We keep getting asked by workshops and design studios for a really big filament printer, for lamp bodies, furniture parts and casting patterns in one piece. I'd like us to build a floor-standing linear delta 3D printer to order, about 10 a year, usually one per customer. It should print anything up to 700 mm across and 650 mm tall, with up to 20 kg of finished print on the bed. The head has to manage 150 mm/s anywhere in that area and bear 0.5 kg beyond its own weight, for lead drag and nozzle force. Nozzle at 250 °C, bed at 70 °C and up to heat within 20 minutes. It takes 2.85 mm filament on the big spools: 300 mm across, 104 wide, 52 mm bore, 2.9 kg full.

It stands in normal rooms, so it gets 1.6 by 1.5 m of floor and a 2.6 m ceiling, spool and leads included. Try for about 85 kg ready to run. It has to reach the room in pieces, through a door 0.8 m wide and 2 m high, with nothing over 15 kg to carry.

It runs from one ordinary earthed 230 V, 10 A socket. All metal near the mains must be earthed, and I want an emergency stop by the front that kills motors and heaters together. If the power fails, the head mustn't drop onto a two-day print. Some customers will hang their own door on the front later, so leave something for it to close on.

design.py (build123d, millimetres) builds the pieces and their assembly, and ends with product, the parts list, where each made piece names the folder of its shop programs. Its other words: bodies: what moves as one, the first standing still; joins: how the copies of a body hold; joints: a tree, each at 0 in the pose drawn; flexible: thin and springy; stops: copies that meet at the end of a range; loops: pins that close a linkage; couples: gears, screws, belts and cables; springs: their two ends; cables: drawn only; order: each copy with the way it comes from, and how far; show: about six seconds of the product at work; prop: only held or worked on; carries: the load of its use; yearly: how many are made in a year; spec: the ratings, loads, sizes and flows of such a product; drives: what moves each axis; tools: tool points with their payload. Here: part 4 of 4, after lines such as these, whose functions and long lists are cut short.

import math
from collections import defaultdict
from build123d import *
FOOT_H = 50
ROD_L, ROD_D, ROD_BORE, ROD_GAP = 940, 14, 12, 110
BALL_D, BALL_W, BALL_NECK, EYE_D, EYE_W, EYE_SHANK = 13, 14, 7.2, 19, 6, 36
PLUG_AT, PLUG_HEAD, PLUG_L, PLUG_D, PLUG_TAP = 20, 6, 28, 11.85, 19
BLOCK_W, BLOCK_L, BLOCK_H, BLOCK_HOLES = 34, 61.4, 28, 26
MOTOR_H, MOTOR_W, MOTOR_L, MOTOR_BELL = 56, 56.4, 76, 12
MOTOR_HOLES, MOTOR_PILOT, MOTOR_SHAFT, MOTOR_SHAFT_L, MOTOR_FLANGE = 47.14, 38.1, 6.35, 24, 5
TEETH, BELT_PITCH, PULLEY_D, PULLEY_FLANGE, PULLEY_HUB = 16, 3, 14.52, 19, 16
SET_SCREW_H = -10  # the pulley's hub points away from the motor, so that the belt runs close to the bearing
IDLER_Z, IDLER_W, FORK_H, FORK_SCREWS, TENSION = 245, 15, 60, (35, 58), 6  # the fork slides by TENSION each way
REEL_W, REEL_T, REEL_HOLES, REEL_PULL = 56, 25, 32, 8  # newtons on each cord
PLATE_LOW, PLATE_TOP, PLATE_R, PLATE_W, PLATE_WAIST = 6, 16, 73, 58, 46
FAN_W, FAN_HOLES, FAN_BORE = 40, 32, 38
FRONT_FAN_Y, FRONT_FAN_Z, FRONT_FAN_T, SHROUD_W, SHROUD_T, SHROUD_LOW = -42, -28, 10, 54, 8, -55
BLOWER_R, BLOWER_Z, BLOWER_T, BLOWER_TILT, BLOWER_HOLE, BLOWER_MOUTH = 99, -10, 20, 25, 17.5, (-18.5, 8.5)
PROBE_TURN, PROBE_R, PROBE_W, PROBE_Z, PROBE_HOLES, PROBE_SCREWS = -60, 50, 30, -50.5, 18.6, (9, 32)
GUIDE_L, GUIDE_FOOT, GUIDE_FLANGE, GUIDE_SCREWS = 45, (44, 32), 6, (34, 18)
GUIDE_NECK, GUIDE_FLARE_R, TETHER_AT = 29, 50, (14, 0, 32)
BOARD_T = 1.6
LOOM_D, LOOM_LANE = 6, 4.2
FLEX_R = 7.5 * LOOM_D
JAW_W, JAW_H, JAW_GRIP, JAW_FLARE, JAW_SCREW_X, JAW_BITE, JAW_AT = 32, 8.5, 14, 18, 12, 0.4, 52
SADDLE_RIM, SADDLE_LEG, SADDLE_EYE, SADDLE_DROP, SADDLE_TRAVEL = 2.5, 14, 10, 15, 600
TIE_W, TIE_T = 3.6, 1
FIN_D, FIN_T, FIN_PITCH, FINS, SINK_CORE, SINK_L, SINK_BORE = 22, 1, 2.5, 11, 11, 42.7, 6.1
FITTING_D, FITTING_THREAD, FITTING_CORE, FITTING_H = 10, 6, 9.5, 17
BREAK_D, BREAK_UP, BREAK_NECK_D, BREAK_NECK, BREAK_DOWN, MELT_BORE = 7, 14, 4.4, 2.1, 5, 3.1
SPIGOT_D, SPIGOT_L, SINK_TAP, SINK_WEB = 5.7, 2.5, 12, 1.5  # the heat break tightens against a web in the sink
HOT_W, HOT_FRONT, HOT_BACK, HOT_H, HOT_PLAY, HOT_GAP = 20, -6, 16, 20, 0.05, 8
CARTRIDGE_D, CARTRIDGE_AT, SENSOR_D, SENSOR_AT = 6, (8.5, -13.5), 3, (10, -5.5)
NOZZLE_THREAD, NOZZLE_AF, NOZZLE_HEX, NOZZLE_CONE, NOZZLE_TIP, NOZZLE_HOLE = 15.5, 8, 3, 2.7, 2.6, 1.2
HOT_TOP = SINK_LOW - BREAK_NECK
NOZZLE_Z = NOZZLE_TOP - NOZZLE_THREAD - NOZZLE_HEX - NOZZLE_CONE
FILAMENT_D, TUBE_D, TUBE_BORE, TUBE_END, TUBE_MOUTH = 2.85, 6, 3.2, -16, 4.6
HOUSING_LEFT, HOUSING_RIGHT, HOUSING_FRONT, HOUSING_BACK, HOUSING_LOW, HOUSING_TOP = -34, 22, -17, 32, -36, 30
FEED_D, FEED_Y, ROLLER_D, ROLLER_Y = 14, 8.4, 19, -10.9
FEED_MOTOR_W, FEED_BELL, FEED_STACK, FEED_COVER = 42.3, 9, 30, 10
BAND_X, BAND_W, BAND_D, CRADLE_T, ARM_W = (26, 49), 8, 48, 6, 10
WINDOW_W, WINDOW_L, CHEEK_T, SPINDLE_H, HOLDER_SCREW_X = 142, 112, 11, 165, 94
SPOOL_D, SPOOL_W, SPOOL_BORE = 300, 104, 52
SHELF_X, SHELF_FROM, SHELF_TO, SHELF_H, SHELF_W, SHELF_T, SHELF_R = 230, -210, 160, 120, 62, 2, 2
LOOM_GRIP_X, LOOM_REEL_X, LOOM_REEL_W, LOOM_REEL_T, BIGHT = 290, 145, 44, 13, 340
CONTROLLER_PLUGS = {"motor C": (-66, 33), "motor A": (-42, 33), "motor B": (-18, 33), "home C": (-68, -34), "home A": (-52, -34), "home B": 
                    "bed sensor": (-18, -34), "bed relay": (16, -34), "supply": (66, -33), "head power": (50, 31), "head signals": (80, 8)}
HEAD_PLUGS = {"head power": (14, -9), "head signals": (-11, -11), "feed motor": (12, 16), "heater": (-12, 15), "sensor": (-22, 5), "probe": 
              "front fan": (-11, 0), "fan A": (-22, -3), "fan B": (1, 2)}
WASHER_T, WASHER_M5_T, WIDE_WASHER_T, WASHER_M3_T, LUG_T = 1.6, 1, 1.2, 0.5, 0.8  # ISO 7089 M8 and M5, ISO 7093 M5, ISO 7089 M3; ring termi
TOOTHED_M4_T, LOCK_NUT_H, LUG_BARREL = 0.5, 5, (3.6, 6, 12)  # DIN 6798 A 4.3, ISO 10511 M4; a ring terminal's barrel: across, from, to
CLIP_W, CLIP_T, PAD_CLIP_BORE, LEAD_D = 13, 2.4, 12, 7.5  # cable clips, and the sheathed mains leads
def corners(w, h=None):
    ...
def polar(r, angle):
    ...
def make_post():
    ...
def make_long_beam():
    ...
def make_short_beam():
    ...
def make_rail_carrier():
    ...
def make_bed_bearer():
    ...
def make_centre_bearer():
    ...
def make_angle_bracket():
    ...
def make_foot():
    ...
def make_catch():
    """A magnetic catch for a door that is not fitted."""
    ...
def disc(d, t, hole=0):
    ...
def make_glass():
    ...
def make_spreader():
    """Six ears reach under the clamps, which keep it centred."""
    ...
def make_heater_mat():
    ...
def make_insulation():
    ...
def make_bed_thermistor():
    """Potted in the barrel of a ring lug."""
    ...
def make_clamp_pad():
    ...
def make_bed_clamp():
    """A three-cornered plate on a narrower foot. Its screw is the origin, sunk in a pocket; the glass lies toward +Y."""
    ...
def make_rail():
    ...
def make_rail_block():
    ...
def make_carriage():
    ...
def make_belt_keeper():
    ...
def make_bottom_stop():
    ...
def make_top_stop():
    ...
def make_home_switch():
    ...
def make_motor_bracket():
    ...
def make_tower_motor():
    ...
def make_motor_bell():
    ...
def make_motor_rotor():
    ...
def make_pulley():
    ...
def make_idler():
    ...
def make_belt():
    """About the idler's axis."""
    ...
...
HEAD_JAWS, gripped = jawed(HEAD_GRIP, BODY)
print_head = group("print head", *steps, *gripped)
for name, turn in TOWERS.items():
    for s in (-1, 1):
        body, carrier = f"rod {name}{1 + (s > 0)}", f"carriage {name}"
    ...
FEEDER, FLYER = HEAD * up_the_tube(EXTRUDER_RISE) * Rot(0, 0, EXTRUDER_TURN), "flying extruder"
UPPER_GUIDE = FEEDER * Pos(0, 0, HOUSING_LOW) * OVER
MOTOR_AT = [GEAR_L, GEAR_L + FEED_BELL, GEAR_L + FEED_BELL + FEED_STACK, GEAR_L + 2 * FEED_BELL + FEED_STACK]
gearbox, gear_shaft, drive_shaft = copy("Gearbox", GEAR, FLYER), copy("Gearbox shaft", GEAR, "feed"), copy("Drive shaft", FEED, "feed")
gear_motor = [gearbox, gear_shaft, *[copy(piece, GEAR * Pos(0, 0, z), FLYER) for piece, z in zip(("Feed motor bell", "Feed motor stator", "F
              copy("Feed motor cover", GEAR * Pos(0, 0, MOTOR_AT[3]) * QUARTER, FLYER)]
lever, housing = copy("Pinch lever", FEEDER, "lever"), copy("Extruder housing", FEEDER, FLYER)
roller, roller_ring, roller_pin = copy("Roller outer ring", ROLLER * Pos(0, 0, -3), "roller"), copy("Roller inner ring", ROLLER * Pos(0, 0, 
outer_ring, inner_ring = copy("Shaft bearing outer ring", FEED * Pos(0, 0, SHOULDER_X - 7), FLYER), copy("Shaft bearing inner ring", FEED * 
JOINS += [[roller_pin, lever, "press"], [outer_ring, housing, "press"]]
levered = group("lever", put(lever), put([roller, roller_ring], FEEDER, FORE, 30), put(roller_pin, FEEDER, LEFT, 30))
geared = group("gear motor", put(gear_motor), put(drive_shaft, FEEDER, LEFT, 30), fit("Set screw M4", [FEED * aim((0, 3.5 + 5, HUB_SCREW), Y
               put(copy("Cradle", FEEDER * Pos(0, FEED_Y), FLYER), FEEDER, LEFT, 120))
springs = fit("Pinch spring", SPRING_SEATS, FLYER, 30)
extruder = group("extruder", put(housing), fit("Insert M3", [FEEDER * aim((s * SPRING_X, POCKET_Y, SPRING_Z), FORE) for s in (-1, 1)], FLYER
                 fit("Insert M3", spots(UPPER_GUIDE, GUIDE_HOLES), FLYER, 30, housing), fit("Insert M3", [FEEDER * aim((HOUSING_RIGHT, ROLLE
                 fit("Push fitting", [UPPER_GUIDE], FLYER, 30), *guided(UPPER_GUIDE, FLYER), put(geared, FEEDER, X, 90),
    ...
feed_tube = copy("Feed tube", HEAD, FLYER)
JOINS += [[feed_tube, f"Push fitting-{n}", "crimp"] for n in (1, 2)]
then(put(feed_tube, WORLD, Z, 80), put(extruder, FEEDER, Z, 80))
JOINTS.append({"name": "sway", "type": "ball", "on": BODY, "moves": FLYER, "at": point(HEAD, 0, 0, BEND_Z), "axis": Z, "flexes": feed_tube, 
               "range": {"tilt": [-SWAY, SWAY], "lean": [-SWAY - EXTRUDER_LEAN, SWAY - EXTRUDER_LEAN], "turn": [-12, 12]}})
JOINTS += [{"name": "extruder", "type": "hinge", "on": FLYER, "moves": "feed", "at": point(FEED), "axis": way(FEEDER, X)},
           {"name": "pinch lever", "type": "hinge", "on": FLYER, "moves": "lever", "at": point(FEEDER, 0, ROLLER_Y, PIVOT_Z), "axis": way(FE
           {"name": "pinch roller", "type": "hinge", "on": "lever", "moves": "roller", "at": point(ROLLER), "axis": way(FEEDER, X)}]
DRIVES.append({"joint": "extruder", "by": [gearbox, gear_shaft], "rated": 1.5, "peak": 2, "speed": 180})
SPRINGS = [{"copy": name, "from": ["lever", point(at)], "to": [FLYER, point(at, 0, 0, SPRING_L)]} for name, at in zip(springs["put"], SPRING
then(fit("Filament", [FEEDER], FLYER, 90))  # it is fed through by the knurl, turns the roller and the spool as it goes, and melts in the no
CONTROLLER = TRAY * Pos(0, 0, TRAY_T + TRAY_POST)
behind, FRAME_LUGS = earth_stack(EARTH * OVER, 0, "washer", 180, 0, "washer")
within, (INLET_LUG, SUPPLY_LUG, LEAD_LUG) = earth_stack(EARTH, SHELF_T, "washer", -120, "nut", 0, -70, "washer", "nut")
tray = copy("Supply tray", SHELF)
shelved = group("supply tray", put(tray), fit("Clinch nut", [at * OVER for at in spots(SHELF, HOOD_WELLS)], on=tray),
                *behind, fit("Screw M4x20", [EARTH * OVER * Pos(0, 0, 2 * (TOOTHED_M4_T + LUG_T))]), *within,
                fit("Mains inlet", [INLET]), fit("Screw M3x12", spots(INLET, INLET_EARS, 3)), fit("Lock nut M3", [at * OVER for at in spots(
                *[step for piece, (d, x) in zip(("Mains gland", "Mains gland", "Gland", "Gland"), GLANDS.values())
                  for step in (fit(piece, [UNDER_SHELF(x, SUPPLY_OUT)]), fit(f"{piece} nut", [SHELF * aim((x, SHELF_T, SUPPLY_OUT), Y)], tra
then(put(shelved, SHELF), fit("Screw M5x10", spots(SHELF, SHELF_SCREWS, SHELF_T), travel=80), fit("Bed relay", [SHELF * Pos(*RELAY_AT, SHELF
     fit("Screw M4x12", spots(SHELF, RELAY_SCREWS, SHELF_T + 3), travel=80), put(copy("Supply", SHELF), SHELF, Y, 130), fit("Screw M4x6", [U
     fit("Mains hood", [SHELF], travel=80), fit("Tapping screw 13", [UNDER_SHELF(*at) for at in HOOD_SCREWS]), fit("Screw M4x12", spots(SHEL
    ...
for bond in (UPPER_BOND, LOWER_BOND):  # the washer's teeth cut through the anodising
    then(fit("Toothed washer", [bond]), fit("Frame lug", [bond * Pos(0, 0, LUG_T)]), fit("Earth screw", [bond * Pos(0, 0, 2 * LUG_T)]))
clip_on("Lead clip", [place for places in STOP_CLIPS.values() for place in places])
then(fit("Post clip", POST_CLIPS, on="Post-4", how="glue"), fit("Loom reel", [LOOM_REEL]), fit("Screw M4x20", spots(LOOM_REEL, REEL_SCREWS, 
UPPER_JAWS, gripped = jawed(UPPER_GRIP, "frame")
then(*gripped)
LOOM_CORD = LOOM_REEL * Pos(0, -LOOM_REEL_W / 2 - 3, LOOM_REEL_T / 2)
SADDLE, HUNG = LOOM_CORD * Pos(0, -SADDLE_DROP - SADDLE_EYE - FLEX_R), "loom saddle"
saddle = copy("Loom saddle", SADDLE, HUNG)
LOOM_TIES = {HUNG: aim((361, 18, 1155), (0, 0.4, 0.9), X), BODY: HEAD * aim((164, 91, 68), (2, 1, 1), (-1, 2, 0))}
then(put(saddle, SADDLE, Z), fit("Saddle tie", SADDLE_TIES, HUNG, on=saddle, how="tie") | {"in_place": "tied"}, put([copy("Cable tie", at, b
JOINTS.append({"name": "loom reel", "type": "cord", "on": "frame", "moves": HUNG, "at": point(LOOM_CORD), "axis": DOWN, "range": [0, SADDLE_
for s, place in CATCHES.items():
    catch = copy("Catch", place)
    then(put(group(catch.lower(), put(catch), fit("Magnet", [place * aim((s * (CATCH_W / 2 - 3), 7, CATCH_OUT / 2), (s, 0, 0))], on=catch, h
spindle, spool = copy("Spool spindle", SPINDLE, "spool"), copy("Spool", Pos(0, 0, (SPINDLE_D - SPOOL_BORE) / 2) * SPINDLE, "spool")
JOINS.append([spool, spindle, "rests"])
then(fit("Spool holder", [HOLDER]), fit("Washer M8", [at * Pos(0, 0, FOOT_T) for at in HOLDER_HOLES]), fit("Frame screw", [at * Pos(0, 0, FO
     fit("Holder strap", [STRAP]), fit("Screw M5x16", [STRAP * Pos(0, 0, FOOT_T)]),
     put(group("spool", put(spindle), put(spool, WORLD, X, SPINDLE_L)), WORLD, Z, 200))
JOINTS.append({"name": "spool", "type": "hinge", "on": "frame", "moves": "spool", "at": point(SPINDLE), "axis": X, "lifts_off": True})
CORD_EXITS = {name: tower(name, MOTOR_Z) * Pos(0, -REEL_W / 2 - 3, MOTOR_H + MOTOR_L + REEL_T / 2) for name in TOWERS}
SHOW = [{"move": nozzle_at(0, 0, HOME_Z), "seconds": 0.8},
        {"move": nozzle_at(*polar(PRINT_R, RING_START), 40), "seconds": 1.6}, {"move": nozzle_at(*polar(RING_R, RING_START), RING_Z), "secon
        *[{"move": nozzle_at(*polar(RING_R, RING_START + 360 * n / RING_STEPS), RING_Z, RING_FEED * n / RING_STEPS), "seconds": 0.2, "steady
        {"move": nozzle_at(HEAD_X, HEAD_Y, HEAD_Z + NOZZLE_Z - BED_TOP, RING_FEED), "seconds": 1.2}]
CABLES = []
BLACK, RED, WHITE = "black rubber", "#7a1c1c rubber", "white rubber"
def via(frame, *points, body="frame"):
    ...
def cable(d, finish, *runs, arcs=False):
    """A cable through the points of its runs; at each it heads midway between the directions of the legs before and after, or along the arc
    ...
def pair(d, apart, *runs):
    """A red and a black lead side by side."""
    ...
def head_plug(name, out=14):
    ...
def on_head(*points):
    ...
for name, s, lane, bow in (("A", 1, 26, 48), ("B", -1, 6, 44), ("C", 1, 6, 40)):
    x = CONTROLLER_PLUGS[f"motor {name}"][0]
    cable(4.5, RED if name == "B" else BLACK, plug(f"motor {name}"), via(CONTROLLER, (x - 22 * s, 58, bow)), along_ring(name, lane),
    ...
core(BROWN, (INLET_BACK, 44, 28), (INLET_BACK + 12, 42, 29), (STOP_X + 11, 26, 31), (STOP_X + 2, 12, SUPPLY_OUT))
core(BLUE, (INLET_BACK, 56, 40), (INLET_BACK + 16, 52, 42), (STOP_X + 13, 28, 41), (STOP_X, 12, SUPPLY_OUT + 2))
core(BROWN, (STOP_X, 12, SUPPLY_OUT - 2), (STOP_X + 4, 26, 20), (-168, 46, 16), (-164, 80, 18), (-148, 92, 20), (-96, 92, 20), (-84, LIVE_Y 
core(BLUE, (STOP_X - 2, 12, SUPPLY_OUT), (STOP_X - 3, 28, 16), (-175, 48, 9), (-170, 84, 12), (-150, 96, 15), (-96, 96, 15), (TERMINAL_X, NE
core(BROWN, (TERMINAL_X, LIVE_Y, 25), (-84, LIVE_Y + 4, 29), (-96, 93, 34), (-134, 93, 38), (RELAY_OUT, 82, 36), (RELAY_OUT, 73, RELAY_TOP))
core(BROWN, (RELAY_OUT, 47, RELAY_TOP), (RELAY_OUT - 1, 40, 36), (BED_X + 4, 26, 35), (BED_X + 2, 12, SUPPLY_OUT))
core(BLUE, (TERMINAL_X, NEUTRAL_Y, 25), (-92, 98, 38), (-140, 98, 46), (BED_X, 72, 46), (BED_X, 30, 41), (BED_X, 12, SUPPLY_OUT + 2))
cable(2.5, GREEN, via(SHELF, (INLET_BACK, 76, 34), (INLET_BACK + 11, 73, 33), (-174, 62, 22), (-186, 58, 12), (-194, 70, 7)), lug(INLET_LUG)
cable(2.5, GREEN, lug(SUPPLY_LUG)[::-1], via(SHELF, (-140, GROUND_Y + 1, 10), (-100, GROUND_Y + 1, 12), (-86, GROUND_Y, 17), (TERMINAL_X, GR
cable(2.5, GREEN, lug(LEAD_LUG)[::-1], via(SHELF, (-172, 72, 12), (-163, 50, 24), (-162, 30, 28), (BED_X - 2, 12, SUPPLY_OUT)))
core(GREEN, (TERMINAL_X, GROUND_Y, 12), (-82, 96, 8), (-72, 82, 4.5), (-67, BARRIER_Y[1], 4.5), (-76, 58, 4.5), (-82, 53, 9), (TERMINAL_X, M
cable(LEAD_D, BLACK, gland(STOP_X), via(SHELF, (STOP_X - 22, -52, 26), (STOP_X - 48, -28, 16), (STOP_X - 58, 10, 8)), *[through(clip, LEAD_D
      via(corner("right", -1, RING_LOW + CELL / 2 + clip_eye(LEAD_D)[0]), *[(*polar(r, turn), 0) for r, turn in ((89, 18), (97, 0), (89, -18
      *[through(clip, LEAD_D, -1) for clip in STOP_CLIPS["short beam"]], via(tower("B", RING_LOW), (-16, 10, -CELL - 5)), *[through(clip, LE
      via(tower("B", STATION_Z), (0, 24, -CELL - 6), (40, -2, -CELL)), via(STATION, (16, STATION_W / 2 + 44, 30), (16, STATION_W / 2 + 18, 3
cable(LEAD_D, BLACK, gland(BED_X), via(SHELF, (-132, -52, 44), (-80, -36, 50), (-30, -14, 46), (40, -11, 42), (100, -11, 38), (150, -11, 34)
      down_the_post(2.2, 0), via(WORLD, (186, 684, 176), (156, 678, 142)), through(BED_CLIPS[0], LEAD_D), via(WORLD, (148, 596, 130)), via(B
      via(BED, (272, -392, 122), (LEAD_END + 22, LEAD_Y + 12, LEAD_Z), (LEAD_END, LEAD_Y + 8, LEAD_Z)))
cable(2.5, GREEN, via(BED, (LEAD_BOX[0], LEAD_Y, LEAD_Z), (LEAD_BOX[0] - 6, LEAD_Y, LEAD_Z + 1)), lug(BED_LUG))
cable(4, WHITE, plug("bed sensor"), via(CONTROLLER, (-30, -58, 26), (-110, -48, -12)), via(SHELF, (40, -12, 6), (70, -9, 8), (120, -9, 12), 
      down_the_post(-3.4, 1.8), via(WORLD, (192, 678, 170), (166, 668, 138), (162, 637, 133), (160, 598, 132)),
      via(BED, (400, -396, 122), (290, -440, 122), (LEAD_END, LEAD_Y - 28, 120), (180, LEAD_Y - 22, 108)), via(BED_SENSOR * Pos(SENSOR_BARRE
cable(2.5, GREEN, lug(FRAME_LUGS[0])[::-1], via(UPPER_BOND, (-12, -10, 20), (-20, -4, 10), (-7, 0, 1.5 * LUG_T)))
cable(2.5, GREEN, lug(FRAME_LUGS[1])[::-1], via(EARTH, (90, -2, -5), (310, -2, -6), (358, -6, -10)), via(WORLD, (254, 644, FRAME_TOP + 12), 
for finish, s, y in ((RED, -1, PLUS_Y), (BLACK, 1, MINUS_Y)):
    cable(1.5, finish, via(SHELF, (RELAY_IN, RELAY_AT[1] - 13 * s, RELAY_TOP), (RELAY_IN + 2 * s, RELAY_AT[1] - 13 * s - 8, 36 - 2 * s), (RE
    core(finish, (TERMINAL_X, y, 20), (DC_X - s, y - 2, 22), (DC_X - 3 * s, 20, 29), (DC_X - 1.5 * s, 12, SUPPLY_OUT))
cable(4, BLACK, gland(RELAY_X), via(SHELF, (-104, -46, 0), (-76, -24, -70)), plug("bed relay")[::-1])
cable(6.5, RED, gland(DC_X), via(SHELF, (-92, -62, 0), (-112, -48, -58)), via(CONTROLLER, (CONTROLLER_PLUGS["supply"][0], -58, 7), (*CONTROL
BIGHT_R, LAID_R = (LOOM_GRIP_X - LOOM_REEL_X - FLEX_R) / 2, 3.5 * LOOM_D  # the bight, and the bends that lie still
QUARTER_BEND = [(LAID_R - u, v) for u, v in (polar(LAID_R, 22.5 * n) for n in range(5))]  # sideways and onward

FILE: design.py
for name, finish, s, out in (("head power", BLACK, -1, 0), ("head signals", RED, 1, 8)):
    (x, y), (u, v), lane = CONTROLLER_PLUGS[name], HEAD_PLUGS[name], s * LOOM_LANE
    cable(LOOM_D, finish, via(CONTROLLER, (x, y, BOARD_T), *[(x + a, y, 20 + b) for a, b in QUARTER_BEND]), via(TRAY, (190, 38 - out, 40), (LOOM_GRIP_X - 30, 32 - out, 16)),
          via(UPPER_JAWS, *[(-lane, 0, z) for z in (-JAW_GRIP, -JAW_GRIP / 2, JAW_GRIP / 2 + JAW_FLARE)]),
          via(SADDLE, *[(FLEX_R + BIGHT_R + a, BIGHT_R - BIGHT + b, lane) for a, b in [(BIGHT_R, 5), *[polar(BIGHT_R, -45 * n) for n in range(5)], (-BIGHT_R, 5)]],
              *[(*at, lane) for at in [(FLEX_R, -SADDLE_LEG), (FLEX_R, -2), *[polar(FLEX_R, 45 * n) for n in range(5)], (-FLEX_R, -2), (-FLEX_R, -SADDLE_LEG)]], body=HUNG),
          via(WORLD, (395 - out, 180, 1530), body=HUNG), via(LOOM_TIES[HUNG], *[(-s * LOOM_D / 2, 0, z) for z in (TIE_W / 2, 0, -TIE_W / 2)], body=HUNG),
          on_head((342 - 1.5 * out, 195, 248), (296 - out, 160, 158 + out), (233 - out / 2, 123 + out, 101 + out)),
          via(LOOM_TIES[BODY], *[(s * LOOM_D / 2, 0, z) for z in (TIE_W / 2, 0, -TIE_W / 2)], body=BODY),
          via(HEAD_JAWS, (lane, 0, JAW_GRIP / 2 + JAW_FLARE), (lane, 0, JAW_GRIP / 2), *[(lane, a, -JAW_GRIP / 2 - b) for a, b in QUARTER_BEND], body=BODY),
          on_head((23 - out / 2, -10 + out / 2, 74 + out), (u + out, -46, 75)), via(HEAD_BOARD, *[(u, v + a, 14 + b) for a, b in QUARTER_BEND[::-1]], (u, v, BOARD_T), body=BODY), arcs=True)
cable(1, "grey plastic", via(LOOM_CORD, (0, 0, 0)), via(SADDLE, (0, FLEX_R + SADDLE_EYE, 0), body=HUNG))

# On the head
MOTOR_SOCKET = HOUSING_RIGHT + MOTOR_AT[3] + 3, FEED_Y
cable(4, "#b8502a rubber", head_plug("feed motor"), on_head((6, -56, 86), (24, -24, 136)),
      via(FEEDER, (58, -10, -150), (56, 0, -80), (92, 2, -53), (*MOTOR_SOCKET, -40), (*MOTOR_SOCKET, -FEED_MOTOR_W / 2 - 5), body=FLYER))
pair(2, Y, head_plug("heater"), on_head((-26, -56, 76), (-42, -24, 84), (-48, 20, 40), (-47, 25, -10), (-40, 16, -46), (-22, CARTRIDGE_AT[0], HOT_TOP + CARTRIDGE_AT[1]), (-HOT_W / 2, CARTRIDGE_AT[0], HOT_TOP + CARTRIDGE_AT[1])))
pair(1.2, Y, head_plug("sensor"), on_head((-36, -50, 50), (-40, -10, 50), (-42, 28, 24), (-41, 29, -10), (-32, 18, -40), (-18, SENSOR_AT[0], HOT_TOP + SENSOR_AT[1]), (-HOT_W / 2, SENSOR_AT[0], HOT_TOP + SENSOR_AT[1])))
pair(1.2, X, head_plug("front fan"), on_head((-19, -55, 32), (-14, -52, 6), (-6, FRONT_FAN_Y - 7, FRONT_FAN_Z + FAN_W / 2)))
cable(3, BLACK, head_plug("probe"), on_head((36, -50, 48), (44, -10, 38)), via(PROBE_ARM, (23, 50, 22), (21, 58, 2), (6, 62, -20), (0, PROBE_R + 6, PROBE_Z + 12), (0, PROBE_R + 6, PROBE_Z + 3), body=BODY))
for name, s in (("A", -1), ("B", 1)):
    pair(1.2, way(ARMS[name], X), head_plug(f"fan {name}", 20), on_head((34 * s, -58, 36)), via(ARMS[name], (0, 70, 32), (0, 86, 20), body=BODY), via(ARMS[name] * BLOWER.location, (0, FAN_W / 2, BLOWER_T / 2), body=BODY))

# The cords that carry the extruder; a slack tether that holds it down if the tube leaves a fitting; and the filament, which comes in between the cords
for name, (x, y, _) in EYES.items():
    cable(1, "grey plastic", via(CORD_EXITS[name], (0, 0, 0)), via(FEEDER, (x, FEED_Y + y, HOUSING_TOP + CRADLE_T), body=FLYER))
cable(1, "grey plastic", via(LOWER_GUIDE, TETHER_AT, (12, -2, 54), body=BODY), via(UPPER_GUIDE, (24, 0, 80), TETHER_AT, body=FLYER))
cable(FILAMENT_D, "white plastic", via(HOLDER, (-40, SPOOL_D / 2 - 10, SPINDLE_H), (-40, SPOOL_D / 2 - 14, 10)), via(WORLD, (217, -335, 1932), (249, -300, 1840), (202, -250, 1737), (105, -200, 1731), (42, -160, 1756), (132, -120, 1696), (140, -130, 1520)),
      via(FEEDER, *[(0, 0, z) for z in (150, 70, HOUSING_TOP, PINCHED)], body=FLYER))
cable(FILAMENT_D, "white plastic", via(FEEDER, (0, 0, -PINCHED), (0, 0, HOUSING_LOW - GUIDE_L), body=FLYER))
cable(FILAMENT_D, "white plastic", on_head((0, 0, PLATE_TOP + GUIDE_L), (0, 0, NOZZLE_Z + NOZZLE_FLOOR)))


def copies(piece, shape):
    return [place * shape for place in PLACES[piece]]


def thread(d, pitch, start, end, male=False):
    return {"male": male, "d": d, "pitch": pitch, "from": list(start), "to": list(end)}


RAIL = "linear ball rail HGR15 x 1500 with block HGH15CA"
TOWER_MOTOR = "stepper motor NEMA 23 x 76, 0.9 deg, 1.85 N m, 2.8 A, for a 24 V driver"
IDLER = "toothed idler 3GT, 16 teeth, on two ball bearings, bore 5"
ROD_END = "high-misalignment rod end, M6 shank, bore 5, 29 deg each way, PTFE-lined without play"
FEED_MOTOR = "stepper motor NEMA 17, 0.5 N m, 1.5 A, with planetary gearbox 5.18:1"
STOP_BUTTON = "emergency stop switch station, latching, 2 NC, 250 V 10 A"

if __name__ == "__main__":
    assembly = Compound(children=[
        *copies("Post", make_post()),  # Post
        *copies("Long beam", make_long_beam()),  # Long beam
        *copies("Short beam", make_short_beam()),  # Short beam
        *copies("Rail carrier", make_rail_carrier()),  # Rail carrier
        *copies("Bed bearer", make_bed_bearer()),  # Bed bearer
        *copies("Centre bearer", make_centre_bearer()),  # Centre bearer
        *copies("Angle bracket", make_angle_bracket()),  # Angle bracket
        *copies("Foot", make_foot()),  # Foot
        *copies("Catch", make_catch()),  # Catch
        *copies("Glass", make_glass()),  # Glass
        *copies("Heater mat", make_heater_mat()),  # Heater mat
        *copies("Insulation", make_insulation()),  # Insulation
        *copies("Spreader", make_spreader()),  # Spreader
        *copies("Clinch stud", make_stud(4, 12)),  # Clinch stud
        *copies("Bed thermistor", make_bed_thermistor()),  # Bed thermistor
        *copies("Clamp pad", make_clamp_pad()),  # Clamp pad
        *copies("Bed clamp", make_bed_clamp()),  # Bed clamp
        *copies("Rail", make_rail()),  # Rail
        *copies("Rail block", make_rail_block()),  # Rail block
        *copies("Carriage", make_carriage()),  # Carriage
        *copies("Belt keeper", make_belt_keeper()),  # Belt keeper
        *copies("Bottom stop", make_bottom_stop()),  # Bottom stop
        *copies("Top stop", make_top_stop()),  # Top stop
        *copies("Home switch", make_home_switch()),  # Home switch
        *copies("Motor bracket", make_motor_bracket()),  # Motor bracket
        *copies("Tower motor", make_tower_motor()),  # Tower motor
        *copies("Tower motor bell", make_motor_bell()),  # Tower motor bell
        *copies("Tower motor rotor", make_motor_rotor()),  # Tower motor rotor
        *copies("Pulley", make_pulley()),  # Pulley
        *copies("Idler", make_idler()),  # Idler
        *copies("Idler sleeve", disc(6.5, IDLER_W, 5.02)),  # Idler sleeve
        *copies("Belt", make_belt()),  # Belt
        *copies("Idler fork", make_idler_fork()),  # Idler fork
        *copies("Cord reel", make_reel(REEL_W, REEL_T, 3)),  # Cord reel
        *copies("Loom reel", make_reel(LOOM_REEL_W, LOOM_REEL_T, 4)),  # Loom reel
        *copies("Loom saddle", make_loom_saddle()),  # Loom saddle
        *copies("Loom jaw", make_loom_jaw()),  # Loom jaw
        *copies("Saddle tie", make_cable_tie(SADDLE_W, SADDLE_OUT - SADDLE_IN, 0.05)),  # Saddle tie
        *copies("Cable tie", make_cable_tie(2 * LOOM_D, LOOM_D, LOOM_D / 2 - 0.05)),  # Cable tie
        *copies("Joint axle", make_joint_axle()),  # Joint axle
        *copies("Rod plug", make_rod_plug()),  # Rod plug
        *copies("Rod tube", disc(ROD_D, ROD_L - 2 * (PLUG_AT + PLUG_HEAD), ROD_BORE)),  # Rod tube
        *copies("Rod eye", make_rod_eye()),  # Rod eye
        *copies("Rod ball", make_rod_ball()),  # Rod ball
        *copies("Effector", make_effector()),  # Effector
        *copies("Hot end clamp", make_hot_end_clamp()),  # Hot end clamp
        *copies("Fan duct", make_fan_duct()),  # Fan duct
        *copies("Front fan", make_front_fan()),  # Front fan
        *copies("Blower", make_blower()),  # Blower
        *copies("Heat shield", make_heat_shield()),  # Heat shield
        *copies("Probe holder", make_probe_holder()),  # Probe holder
        *copies("Probe", make_probe()),  # Probe
        *copies("Heat sink", make_heat_sink()),  # Heat sink
        *copies("Heat break", make_heat_break()),  # Heat break
        *copies("Heater block", make_heater_block()),  # Heater block
        *copies("Nozzle", make_nozzle()),  # Nozzle
        *copies("Heater cartridge", disc(CARTRIDGE_D, HOT_W)),  # Heater cartridge
        *copies("Thermistor", disc(SENSOR_D, 15)),  # Thermistor
        *copies("Push fitting", make_push_fitting()),  # Push fitting
        *copies("Feed tube", make_feed_tube()),  # Feed tube
        *copies("Filament", make_filament()),  # Filament
        *copies("Tube guide", make_tube_guide()),  # Tube guide
        *copies("Head board", make_head_board()),  # Head board
        *copies("Extruder housing", make_extruder_housing()),  # Extruder housing
        *copies("Pinch lever", make_pinch_lever()),  # Pinch lever
        *copies("Drive shaft", make_drive_shaft()),  # Drive shaft
        *copies("Hand wheel", make_hand_wheel()),  # Hand wheel
        *copies("Cradle", make_cradle()),  # Cradle
        *copies("Pinch spring", make_pinch_spring()),  # Pinch spring
        *copies("Gearbox", make_gearbox()),  # Gearbox
        *copies("Gearbox shaft", make_gearbox_shaft()),  # Gearbox shaft
        *copies("Feed motor bell", nema17_part(FEED_BELL, 3)),  # Feed motor bell
        *copies("Feed motor stator", nema17_part(FEED_STACK, 5)),  # Feed motor stator
        *copies("Feed motor cover", nema17_part(FEED_COVER, 3, socket=True)),  # Feed motor cover
        *copies("Roller outer ring", disc(ROLLER_D, 6, 10.86)),  # Roller outer ring
        *copies("Roller inner ring", disc(10.8, 6, 7)),  # Roller inner ring
        *copies("Shaft bearing outer ring", disc(BEARING_D, 7, 12.56)),  # Shaft bearing outer ring
        *copies("Shaft bearing inner ring", disc(12.5, 7, 8)),  # Shaft bearing inner ring
        *copies("Roller pin", make_dowel(ROLLER_PIN_D, 20)),  # Roller pin
        *copies("Lever pin", make_lever_pin()),  # Lever pin
        *copies("Spool holder", make_spool_holder()),  # Spool holder
        *copies("Holder strap", make_holder_strap()),  # Holder strap
        *copies("Spool spindle", make_spool_spindle()),  # Spool spindle
        *copies("Spool", make_spool()),  # Spool
        *copies("Controller", make_controller()),  # Controller
        *copies("Board tray", make_board_tray()),  # Board tray
        *copies("Supply tray", make_supply_tray()),  # Supply tray
        *copies("Supply", make_supply()),  # Supply
        *copies("Mains hood", make_mains_hood()),  # Mains hood
        *copies("Mains inlet", make_inlet()),  # Mains inlet
        *copies("Bed relay", make_relay()),  # Bed relay
        *copies("Stop bracket", make_stop_bracket()),  # Stop bracket
        *copies("Stop station", make_stop_station()),  # Stop station
        *copies("Stop button", make_stop_button()),  # Stop button
        *copies("Frame lug", disc(14, LUG_T, 8.4)),  # Frame lug
        *copies("Toothed washer", disc(15, LUG_T, 8.4)),  # Toothed washer
        *copies("Lead clip", make_p_clip(LEAD_D)),  # Lead clip
        *copies("Post clip", make_pad_clip()),  # Post clip
        *copies("Earth screw", make_button_screw(8, 12)),  # Earth screw
        *copies("Earth lug", make_earth_lug()),  # Earth lug
        *copies("Toothed washer M4", disc(8, TOOTHED_M4_T, 4.3)),  # Toothed washer M4
        *copies("Clinch nut", make_clinch_nut()),  # Clinch nut
        *copies("Gland", make_gland(12)),  # Gland
        *copies("Mains gland", make_gland(16)),  # Mains gland
        *copies("Mains gland nut", make_nut(16, 24, 8)),  # Mains gland nut
        *copies("Gland nut", make_nut(12, 18, 6)),  # Gland nut
        *copies("Buffer", make_buffer()),  # Buffer
        *copies("Magnet", disc(10, 3)),  # Magnet
        *copies("Frame screw", make_button_screw(8, 20)),  # Frame screw
        *copies("Bracket screw", make_button_screw(8, 16)),  # Bracket screw
        *copies("Screw M5x10", make_button_screw(5, 10)),  # Screw M5x10
        *copies("Clamp screw", make_cap_screw(5, 16)),  # Clamp screw
        *copies("Home screw", make_button_screw(3, 35)),  # Home screw
        *copies("Screw M4x10", make_button_screw(4, 10)),  # Screw M4x10
        *copies("Screw M4x6", make_button_screw(4, 6)),  # Screw M4x6
        *copies("Rail screw", make_cap_screw(4, 16)),  # Rail screw
        *copies("Idler screw", make_cap_screw(5, 40)),  # Idler screw
        *copies("Jack screw", make_cap_screw(5, 60)),  # Jack screw
        *copies("Screw M5x25", make_cap_screw(5, 25)),  # Screw M5x25
        *copies("Screw M5x16", make_cap_screw(5, 16)),  # Screw M5x16
        *copies("Screw M4x25", make_cap_screw(4, 25)),  # Screw M4x25
        *copies("Screw M4x20", make_cap_screw(4, 20)),  # Screw M4x20
        *copies("Screw M4x12", make_cap_screw(4, 12)),  # Screw M4x12
        *copies("Screw M3x35", make_cap_screw(3, 35)),  # Screw M3x35
        *copies("Screw M3x30", make_cap_screw(3, 30)),  # Screw M3x30
        *copies("Screw M3x25", make_cap_screw(3, 25)),  # Screw M3x25
        *copies("Screw M3x16", make_cap_screw(3, 16)),  # Screw M3x16
        *copies("Screw M3x12", make_cap_screw(3, 12)),  # Screw M3x12
        *copies("Screw M3x8", make_cap_screw(3, 8)),  # Screw M3x8
        *copies("Tapping screw 9", make_tapping_screw(9.5)),  # Tapping screw 9
        *copies("Tapping screw 13", make_tapping_screw(13)),  # Tapping screw 13
        *copies("Tapping screw 16", make_tapping_screw(16)),  # Tapping screw 16
        *copies("Set screw M4", make_set_screw(4, 5)),  # Set screw M4
        *copies("Set screw M3", make_set_screw(3, 4)),  # Set screw M3
        *copies("Slot nut M8", make_slot_nut(8)),  # Slot nut M8
        *copies("Slot nut M5", make_slot_nut(5)),  # Slot nut M5
        *copies("Slot nut M4", make_slot_nut(4)),  # Slot nut M4
        *copies("Foot nut", make_nut(12, 18, 10.8)),  # Foot nut
        *copies("Rod nut", make_nut(6, 10, 3)),  # Rod nut
        *copies("Lock nut M5", make_nut(5, 8, 4.7, 1.5)),  # Lock nut M5
        *copies("Lock nut M4", make_nut(4, 7, 3.2, LOCK_NUT_H - 3.2)),  # Lock nut M4
        *copies("Lock nut M3", make_nut(3, 5.5, 2.4, 1.6)),  # Lock nut M3
        *copies("Nut M3", make_nut(3, 5.5, 2.4)),  # Nut M3
        *copies("Washer M8", disc(16, WASHER_T, 8.4)),  # Washer M8
        *copies("Washer M3", disc(7, WASHER_M3_T, 3.2)),  # Washer M3
        *copies("Washer M5", disc(10, WASHER_M5_T, 5.3)),  # Washer M5

        *copies("Wide washer M5", disc(15, WIDE_WASHER_T, 5.3)),  # Wide washer M5
        *copies("Insert M4", make_insert(4, 8)),  # Insert M4
        *copies("Insert M3", make_insert(3, 6)),  # Insert M3
    ])

product = {
    "name": "Room-height linear delta 3D printer",
    "yearly": 10,
    "pieces": {
        "Post": {"folder": "post", "material": "aluminium 6063-T6", "finish": "aluminium"},
        "Long beam": {"folder": "long_beam", "material": "aluminium 6063-T6", "finish": "aluminium"},
        "Short beam": {"folder": "short_beam", "material": "aluminium 6063-T6", "finish": "aluminium"},
        "Rail carrier": {"folder": "rail_carrier", "material": "aluminium 6063-T6", "finish": "aluminium"},
        "Bed bearer": {"folder": "bed_bearer", "material": "aluminium 6063-T6", "finish": "aluminium"},
        "Centre bearer": {"folder": "centre_bearer", "material": "aluminium 6063-T6", "finish": "aluminium"},
        "Angle bracket": {"bought": "die-cast angle bracket 40 x 40, slot 8, unpainted", "material": "aluminium A380", "finish": "aluminium", "grams": 50},
        "Foot": {"bought": "levelling foot 60, M12, with rubber pad", "material": "steel", "finish": "zinc steel", "grams": 130, "threads": [thread(12, 1.75, (0, 0, FOOT_H + 30), (0, 0, 24), True)]},
        "Catch": {"folder": "catch", "material": "PETG", "finish": "#dfe3e6 plastic"},
        "Glass": {"bought": "toughened black glass 1100 x 4, edges ground", "material": "glass", "finish": "#0c0c0d plastic", "grams": 9500},
        "Heater mat": {"bought": "silicone heater mat 1060, 230 V 1500 W, with thermostat and thermal fuse", "material": "silicone", "finish": "#d9663a rubber", "grams": 1700},
        "Insulation": {"folder": "insulation", "material": "cork", "finish": "cork"},
        "Spreader": {"folder": "spreader", "material": "aluminium 5052-H32", "finish": "aluminium"},
        "Clinch stud": {"bought": "STUD M4x12"},
        "Bed thermistor": {"bought": "ring-lug thermistor M4, 100 k", "material": "copper", "finish": "tin", "grams": 1},
        "Clamp pad": {"folder": "clamp_pad", "material": "rubber EPDM", "finish": "black rubber"},
        "Bed clamp": {"folder": "bed_clamp", "material": "PETG", "finish": "white plastic"},
        "Rail": {"bought": RAIL, "material": "steel", "finish": "steel", "grams": 2170},
        "Rail block": {"bought": RAIL, "material": "steel", "finish": "steel", "grams": 180, "threads": [thread(4, 0.7, (x, y, BLOCK_H), (x, y, BLOCK_H - 5)) for x, y in corners(BLOCK_HOLES)]},
        "Carriage": {"folder": "carriage", "material": "PA12", "finish": "black plastic"},
        "Belt keeper": {"folder": "belt_keeper", "material": "aluminium 5052-H32", "finish": "aluminium"},
        "Bottom stop": {"folder": "bottom_stop", "material": "PA12", "finish": "black plastic"},
        "Top stop": {"folder": "top_stop", "material": "PA12", "finish": "grey plastic"},
        "Home switch": {"bought": "slotted optical switch 5 mm, 3.3 V, with lead", "material": "PBT-GF30", "finish": "black plastic", "grams": 3},
        "Motor bracket": {"folder": "motor_bracket", "material": "aluminium 5052-H32", "finish": "aluminium"},
        "Tower motor": {"bought": TOWER_MOTOR, "material": "steel", "finish": "black paint", "grams": 650},
        "Tower motor bell": {"bought": TOWER_MOTOR, "material": "aluminium A380", "finish": "aluminium", "grams": 80, "threads": [thread(3, 0.5, (s * REEL_HOLES / 2, 0, MOTOR_BELL), (s * REEL_HOLES / 2, 0, MOTOR_BELL - 6)) for s in (-1, 1)]},
        "Tower motor rotor": {"bought": TOWER_MOTOR, "material": "steel", "finish": "steel", "grams": 270},
        "Pulley": {"bought": "timing pulley 3GT, 16 teeth, bore 6.35", "material": "aluminium 6061-T6", "finish": "aluminium", "grams": 9, "threads": [thread(4, 0.7, (0, PULLEY_HUB / 2, SET_SCREW_H), (0, MOTOR_SHAFT / 2, SET_SCREW_H))]},
        "Idler": {"bought": IDLER, "material": "aluminium 6061-T6", "finish": "aluminium", "grams": 5},
        "Idler sleeve": {"bought": IDLER, "material": "steel", "finish": "steel", "grams": 2},
        "Belt": {"bought": "timing belt 3GT x 10, glass cord, 3560 long", "material": "rubber CR", "finish": "black rubber", "grams": 89},
        "Idler fork": {"folder": "idler_fork", "material": "PA12", "finish": "black plastic"},
        "Cord reel": {"bought": "spring cord reel 56 x 56 x 25, 8 N over 1 m, with a stop bead 0.65 m from the cord's end", "material": "ABS", "finish": "black plastic", "grams": 130},
        "Loom reel": {"bought": "spring cord reel 44 x 44 x 13, 2.5 N over 0.6 m", "material": "ABS", "finish": "black plastic", "grams": 30},
        "Loom saddle": {"folder": "loom_saddle", "material": "PA12", "finish": "black plastic"},
        "Loom jaw": {"folder": "loom_jaw", "material": "PA12", "finish": "black plastic"},
        "Saddle tie": {"bought": "cable tie 3.6", "material": "PA6", "finish": "black plastic", "grams": 0.3},
        "Cable tie": {"bought": "cable tie 3.6", "material": "PA6", "finish": "black plastic", "grams": 0.3},
        "Joint axle": {"folder": "joint_axle", "material": "aluminium 6061-T6", "finish": "black anodised"},
        "Rod plug": {"folder": "rod_plug", "material": "aluminium 6061-T6", "finish": "black anodised"},
        "Rod tube": {"bought": "carbon fibre tube 14 x 12 x 888", "material": "carbon fibre", "finish": "#151312 plastic", "grams": 56},
        "Rod eye": {"bought": ROD_END, "material": "steel", "finish": "blackened steel", "grams": 12, "threads": [thread(6, 1, (0, 0, EYE_SHANK), (0, 0, 12), True)]},
        "Rod ball": {"bought": ROD_END, "material": "steel", "finish": "steel", "grams": 7},
        "Effector": {"folder": "effector", "material": "PA12", "finish": "black plastic"},
        "Hot end clamp": {"folder": "hot_end_clamp", "material": "PA12", "finish": "black plastic"},
        "Fan duct": {"folder": "fan_duct", "material": "PA12", "finish": "black plastic"},
        "Front fan": {"bought": "fan 40 x 10, 24 V 1.5 W", "material": "PBT-GF30", "finish": "black plastic", "grams": 14},
        "Blower": {"bought": "blower fan 40 x 20, 24 V 2.5 W", "material": "PBT-GF30", "finish": "black plastic", "grams": 20},
        "Heat shield": {"folder": "heat_shield", "material": "aluminium 5052-H32", "finish": "aluminium"},
        "Probe holder": {"folder": "probe_holder", "material": "PETG", "finish": "#d8383c plastic"},
        "Probe": {"bought": "infrared height sensor 3.3 V", "material": "FR4", "finish": "black plastic", "grams": 2},
        "Heat sink": {"bought": "hot end heat sink 22 x 43, groove mount", "material": "aluminium 6061-T6", "finish": "aluminium", "grams": 18,
                      "threads": [thread(BREAK_D, 1, (0, 0, -SINK_L), (0, 0, SINK_TAP - SINK_L)), thread(FITTING_D, 1, (0, 0, 0), (0, 0, -FITTING_THREAD))]},
        "Heat break": {"bought": "hot end heat break M7 to M6, for 2.85 filament", "material": "stainless steel 303", "finish": "stainless steel", "grams": 4,
                       "threads": [thread(BREAK_D, 1, (0, 0, BREAK_NECK + BREAK_UP - SPIGOT_L), (0, 0, BREAK_NECK), True), thread(6, 1, (0, 0, -BREAK_DOWN), (0, 0, 0), True)]},
        "Heater block": {"bought": "high-flow hot end block 20 x 22 x 20", "material": "aluminium 6061-T6", "finish": "aluminium", "grams": 20,
                         "threads": [thread(6, 1, (0, 0, 0), (0, 0, -HOT_H)), *[thread(3, 0.5, (0, HOT_BACK, z), (0, y + d / 2, z)) for d, (y, z) in ((CARTRIDGE_D, CARTRIDGE_AT), (SENSOR_D, SENSOR_AT))]]},
        "Nozzle": {"bought": "high-flow hot end nozzle M6, 1.2 for 2.85 filament", "material": "brass C360", "finish": "brass", "grams": 4, "threads": [thread(6, 1, (0, 0, 0), (0, 0, NOZZLE_RELIEF - NOZZLE_THREAD), True)]},
        "Heater cartridge": {"bought": "heater cartridge 6 x 20, 24 V 60 W", "material": "stainless steel 304", "finish": "stainless steel", "grams": 4},
        "Thermistor": {"bought": "thermistor cartridge 3 x 15, 100 k", "material": "copper", "finish": "copper", "grams": 1},
        "Push fitting": {"bought": "push-in fitting M10x1 for 6 mm tube", "material": "brass C360", "finish": "nickel", "grams": 10, "threads": [thread(FITTING_D, 1, (0, 0, 0), (0, 0, -FITTING_THREAD), True)]},
        "Feed tube": {"bought": "PTFE tube 6 x 3.2", "material": "PTFE", "finish": "white plastic", "grams": 15, "flexible": True},
        "Filament": {"bought": "filament 2.85", "material": "PLA", "finish": "white plastic", "grams": 0.2},
        "Tube guide": {"folder": "tube_guide", "material": "PA12", "finish": "black plastic"},
        "Head board": {"folder": "head_board", "material": "FR4", "finish": "#2b1b45 plastic"},
        "Extruder housing": {"folder": "extruder_housing", "material": "PA12", "finish": "black plastic", "threads": [thread(FITTING_D, 1, (0, 0, HOUSING_LOW), (0, 0, HOUSING_LOW + FITTING_THREAD + 1.5))]},
        "Pinch lever": {"folder": "pinch_lever", "material": "PA12", "finish": "black plastic"},
        "Drive shaft": {"folder": "drive_shaft", "material": "stainless steel 303", "finish": "stainless steel"},
        "Hand wheel": {"folder": "hand_wheel", "material": "PA12", "finish": "black plastic"},
        "Cradle": {"folder": "cradle", "material": "PA12", "finish": "#b8502a plastic"},
        "Pinch spring": {"folder": "pinch_spring", "material": "spring steel", "finish": "steel"},
        "Gearbox": {"bought": FEED_MOTOR, "material": "steel", "finish": "blackened steel", "grams": 230, "threads": [thread(4, 0.7, (x, y, 0), (x, y, 8)) for x, y in GEAR_SCREWS]},
        "Gearbox shaft": {"bought": FEED_MOTOR, "material": "steel", "finish": "steel", "grams": 40},
        "Feed motor bell": {"bought": FEED_MOTOR, "material": "aluminium A380", "finish": "dark grey paint", "grams": 30},
        "Feed motor stator": {"bought": FEED_MOTOR, "material": "steel", "finish": "black paint", "grams": 290},
        "Feed motor cover": {"bought": FEED_MOTOR, "material": "ABS", "finish": "black plastic", "grams": 10},
        "Roller outer ring": {"bought": "BEARING 607"},
        "Roller inner ring": {"bought": "BEARING 607"},
        "Shaft bearing outer ring": {"bought": "BEARING 608"},
        "Shaft bearing inner ring": {"bought": "BEARING 608"},
        "Roller pin": {"bought": "ISO2338 7x20"},
        "Lever pin": {"bought": "shoulder screw 4 x 40, M3", "material": "steel", "finish": "blackened steel", "grams": 5, "threads": [thread(3, 0.5, (0, 0, -PIN_L - PIN_THREAD), (0, 0, -PIN_L), True)]},
        "Spool holder": {"folder": "spool_holder", "material": "PETG", "finish": "#4f9a22 plastic"},
        "Holder strap": {"folder": "holder_strap", "material": "PETG", "finish": "black plastic"},
        "Spool spindle": {"folder": "spool_spindle", "material": "acetal (POM)", "finish": "black plastic"},
        "Spool": {"bought": "spool 300 with 2.85 filament", "material": "PLA", "finish": "white plastic", "grams": 2900, "prop": True},
        "Controller": {"folder": "controller", "material": "FR4", "finish": "#6a1b22 plastic"},
        "Board tray": {"folder": "board_tray", "material": "PETG", "finish": "light grey plastic"},
        "Supply tray": {"folder": "supply_tray", "material": "aluminium 5052-H32", "finish": "aluminium"},
        "Supply": {"bought": "enclosed power supply 230 V to 24 V 350 W", "material": "aluminium 5052-H32", "finish": "aluminium", "grams": 900, "threads": [thread(4, 0.7, (x, SHELF_T, z), (x, SHELF_T + 6, z)) for x, z in SUPPLY_SCREWS]},
        "Mains hood": {"folder": "mains_hood", "material": "ABS V0", "finish": "light grey plastic"},
        "Mains inlet": {"bought": "mains inlet IEC C14 with switch and 10 A fuse, 250 V", "material": "PA6-GF30 V0", "finish": "black plastic", "grams": 30},
        "Bed relay": {"bought": "solid state relay 230 V 25 A, input 3 to 32 V, with finger guard", "material": "PBT-GF30 V0", "finish": "black plastic", "grams": 90},
        "Stop bracket": {"folder": "stop_bracket", "material": "aluminium 5052-H32", "finish": "aluminium"},
        "Stop station": {"bought": STOP_BUTTON, "material": "PC V0", "finish": "yellow plastic", "grams": 130},
        "Stop button": {"bought": STOP_BUTTON, "material": "PC V0", "finish": "red plastic", "grams": 20},
        "Frame lug": {"bought": "ring terminal M8 for the earth wires", "material": "copper", "finish": "tin", "grams": 0.7},
        "Toothed washer": {"bought": "toothed washer DIN 6798 A 8.4", "material": "steel", "finish": "zinc steel", "grams": 0.7},
        "Lead clip": {"bought": "P-clip cable clamp 7, for a 7.5 lead", "material": "PA6", "finish": "black plastic", "grams": 1.5},
        "Post clip": {"bought": "self-adhesive cable clamp 12", "material": "PA6", "finish": "white plastic", "grams": 2},
        "Earth screw": {"bought": "ISO7380 M8x12"},
        "Earth lug": {"bought": "ring terminal M4 for the earth wires", "material": "copper", "finish": "tin", "grams": 0.7},
        "Toothed washer M4": {"bought": "toothed washer DIN 6798 A 4.3", "material": "steel", "finish": "zinc steel", "grams": 0.1},
        "Clinch nut": {"bought": "CLINCH M4"},
        "Gland": {"bought": "GLAND M12"},
        "Gland nut": {"bought": "ISO4035 M12x1.5"},
        "Mains gland": {"bought": "GLAND M16"},
        "Mains gland nut": {"bought": "ISO4035 M16x1.5"},
        "Buffer": {"bought": "FOOT 10x3"},
        "Magnet": {"bought": "MAGNET 10x3"},
        "Frame screw": {"bought": "ISO7380 M8x20"},
        "Bracket screw": {"bought": "ISO7380 M8x16"},
        "Screw M5x10": {"bought": "ISO7380 M5x10"},
        "Clamp screw": {"bought": "ISO4762 M5x16", "finish": "zinc steel"},
        "Home screw": {"bought": "ISO7380 M3x35"},
        "Screw M4x10": {"bought": "ISO7380 M4x10"},
        "Screw M4x6": {"bought": "ISO7380 M4x6"},
        "Rail screw": {"bought": "ISO4762 M4x16"},
        "Idler screw": {"bought": "ISO4762 M5x40"},
        "Jack screw": {"bought": "ISO4762 M5x60"},
        "Screw M5x25": {"bought": "ISO4762 M5x25"},
        "Screw M5x16": {"bought": "ISO4762 M5x16"},
        "Screw M4x25": {"bought": "ISO4762 M4x25"},
        "Screw M4x20": {"bought": "ISO4762 M4x20"},
        "Screw M4x12": {"bought": "ISO4762 M4x12"},
        "Screw M3x35": {"bought": "ISO4762 M3x35"},
        "Screw M3x30": {"bought": "ISO4762 M3x30"},
        "Screw M3x25": {"bought": "ISO4762 M3x25"},
        "Screw M3x16": {"bought": "ISO4762 M3x16"},
        "Screw M3x12": {"bought": "ISO4762 M3x12"},
        "Screw M3x8": {"bought": "ISO4762 M3x8"},
        "Tapping screw 9": {"bought": "TAPPING 2.9x9.5"},
        "Tapping screw 13": {"bought": "TAPPING 2.9x13"},
        "Tapping screw 16": {"bought": "TAPPING 2.9x16"},
        "Set screw M4": {"bought": "ISO4026 M4x5"},
        "Set screw M3": {"bought": "ISO4026 M3x4"},
        "Slot nut M8": {"bought": "T-slot nut M8, slot 8, serrated for earthing", "material": "steel", "finish": "zinc steel", "grams": 10, "threads": [thread(8, 1.25, (0, 0, NUT_TOP), (0, 0, NUT_LOW))]},
        "Slot nut M5": {"bought": "T-slot nut M5, slot 8", "material": "steel", "finish": "zinc steel", "grams": 9, "threads": [thread(5, 0.8, (0, 0, NUT_TOP), (0, 0, NUT_LOW))]},
        "Slot nut M4": {"bought": "T-slot nut M4, slot 8", "material": "steel", "finish": "zinc steel", "grams": 9, "threads": [thread(4, 0.7, (0, 0, NUT_TOP), (0, 0, NUT_LOW))]},
        "Foot nut": {"bought": "ISO4032 M12"},
        "Rod nut": {"bought": "ISO4035 M6", "finish": "blackened steel"},
        "Lock nut M5": {"bought": "ISO7040 M5"},
        "Lock nut M4": {"bought": "ISO10511 M4"},
        "Lock nut M3": {"bought": "ISO10511 M3"},
        "Nut M3": {"bought": "ISO4032 M3"},
        "Washer M8": {"bought": "ISO7089 M8"},
        "Washer M3": {"bought": "ISO7089 M3"},
        "Washer M5": {"bought": "ISO7089 M5"},
        "Wide washer M5": {"bought": "large washer ISO 7093 M5", "material": "steel", "finish": "zinc steel", "grams": 1.5},
        "Insert M4": {"bought": "knurled heat-set insert M4 x 8, for a 5.6 hole", "material": "brass C360", "finish": "brass", "grams": 1, "threads": [thread(4, 0.7, (0, 0, 0), (0, 0, -8))]},
        "Insert M3": {"bought": "INSERT M3x6"},
    },
    "bodies": BODIES,
    "joins": JOINS,
    "joints": JOINTS,
    "loops": LOOPS,
    "couples": COUPLES,
    "stops": STOPS,
    "springs": SPRINGS,
    "drives": DRIVES,
    "tools": [{"on": "Nozzle-1", "at": point(HEAD, 0, 0, NOZZLE_Z), "payload_kg": 0.5}],
    "cables": CABLES,
    "order": ORDER,
    "show": SHOW,
    "carries": [{"on": ["Glass-1"], "newtons": 200}],
    "spec": {
        "grams": 85000,
        "volts": 230,
        "watts": 1850,
        "hot": {"Heater cartridge-1": 250, "Heater block-1": 250, "Heater mat-1": 70},
    },
}
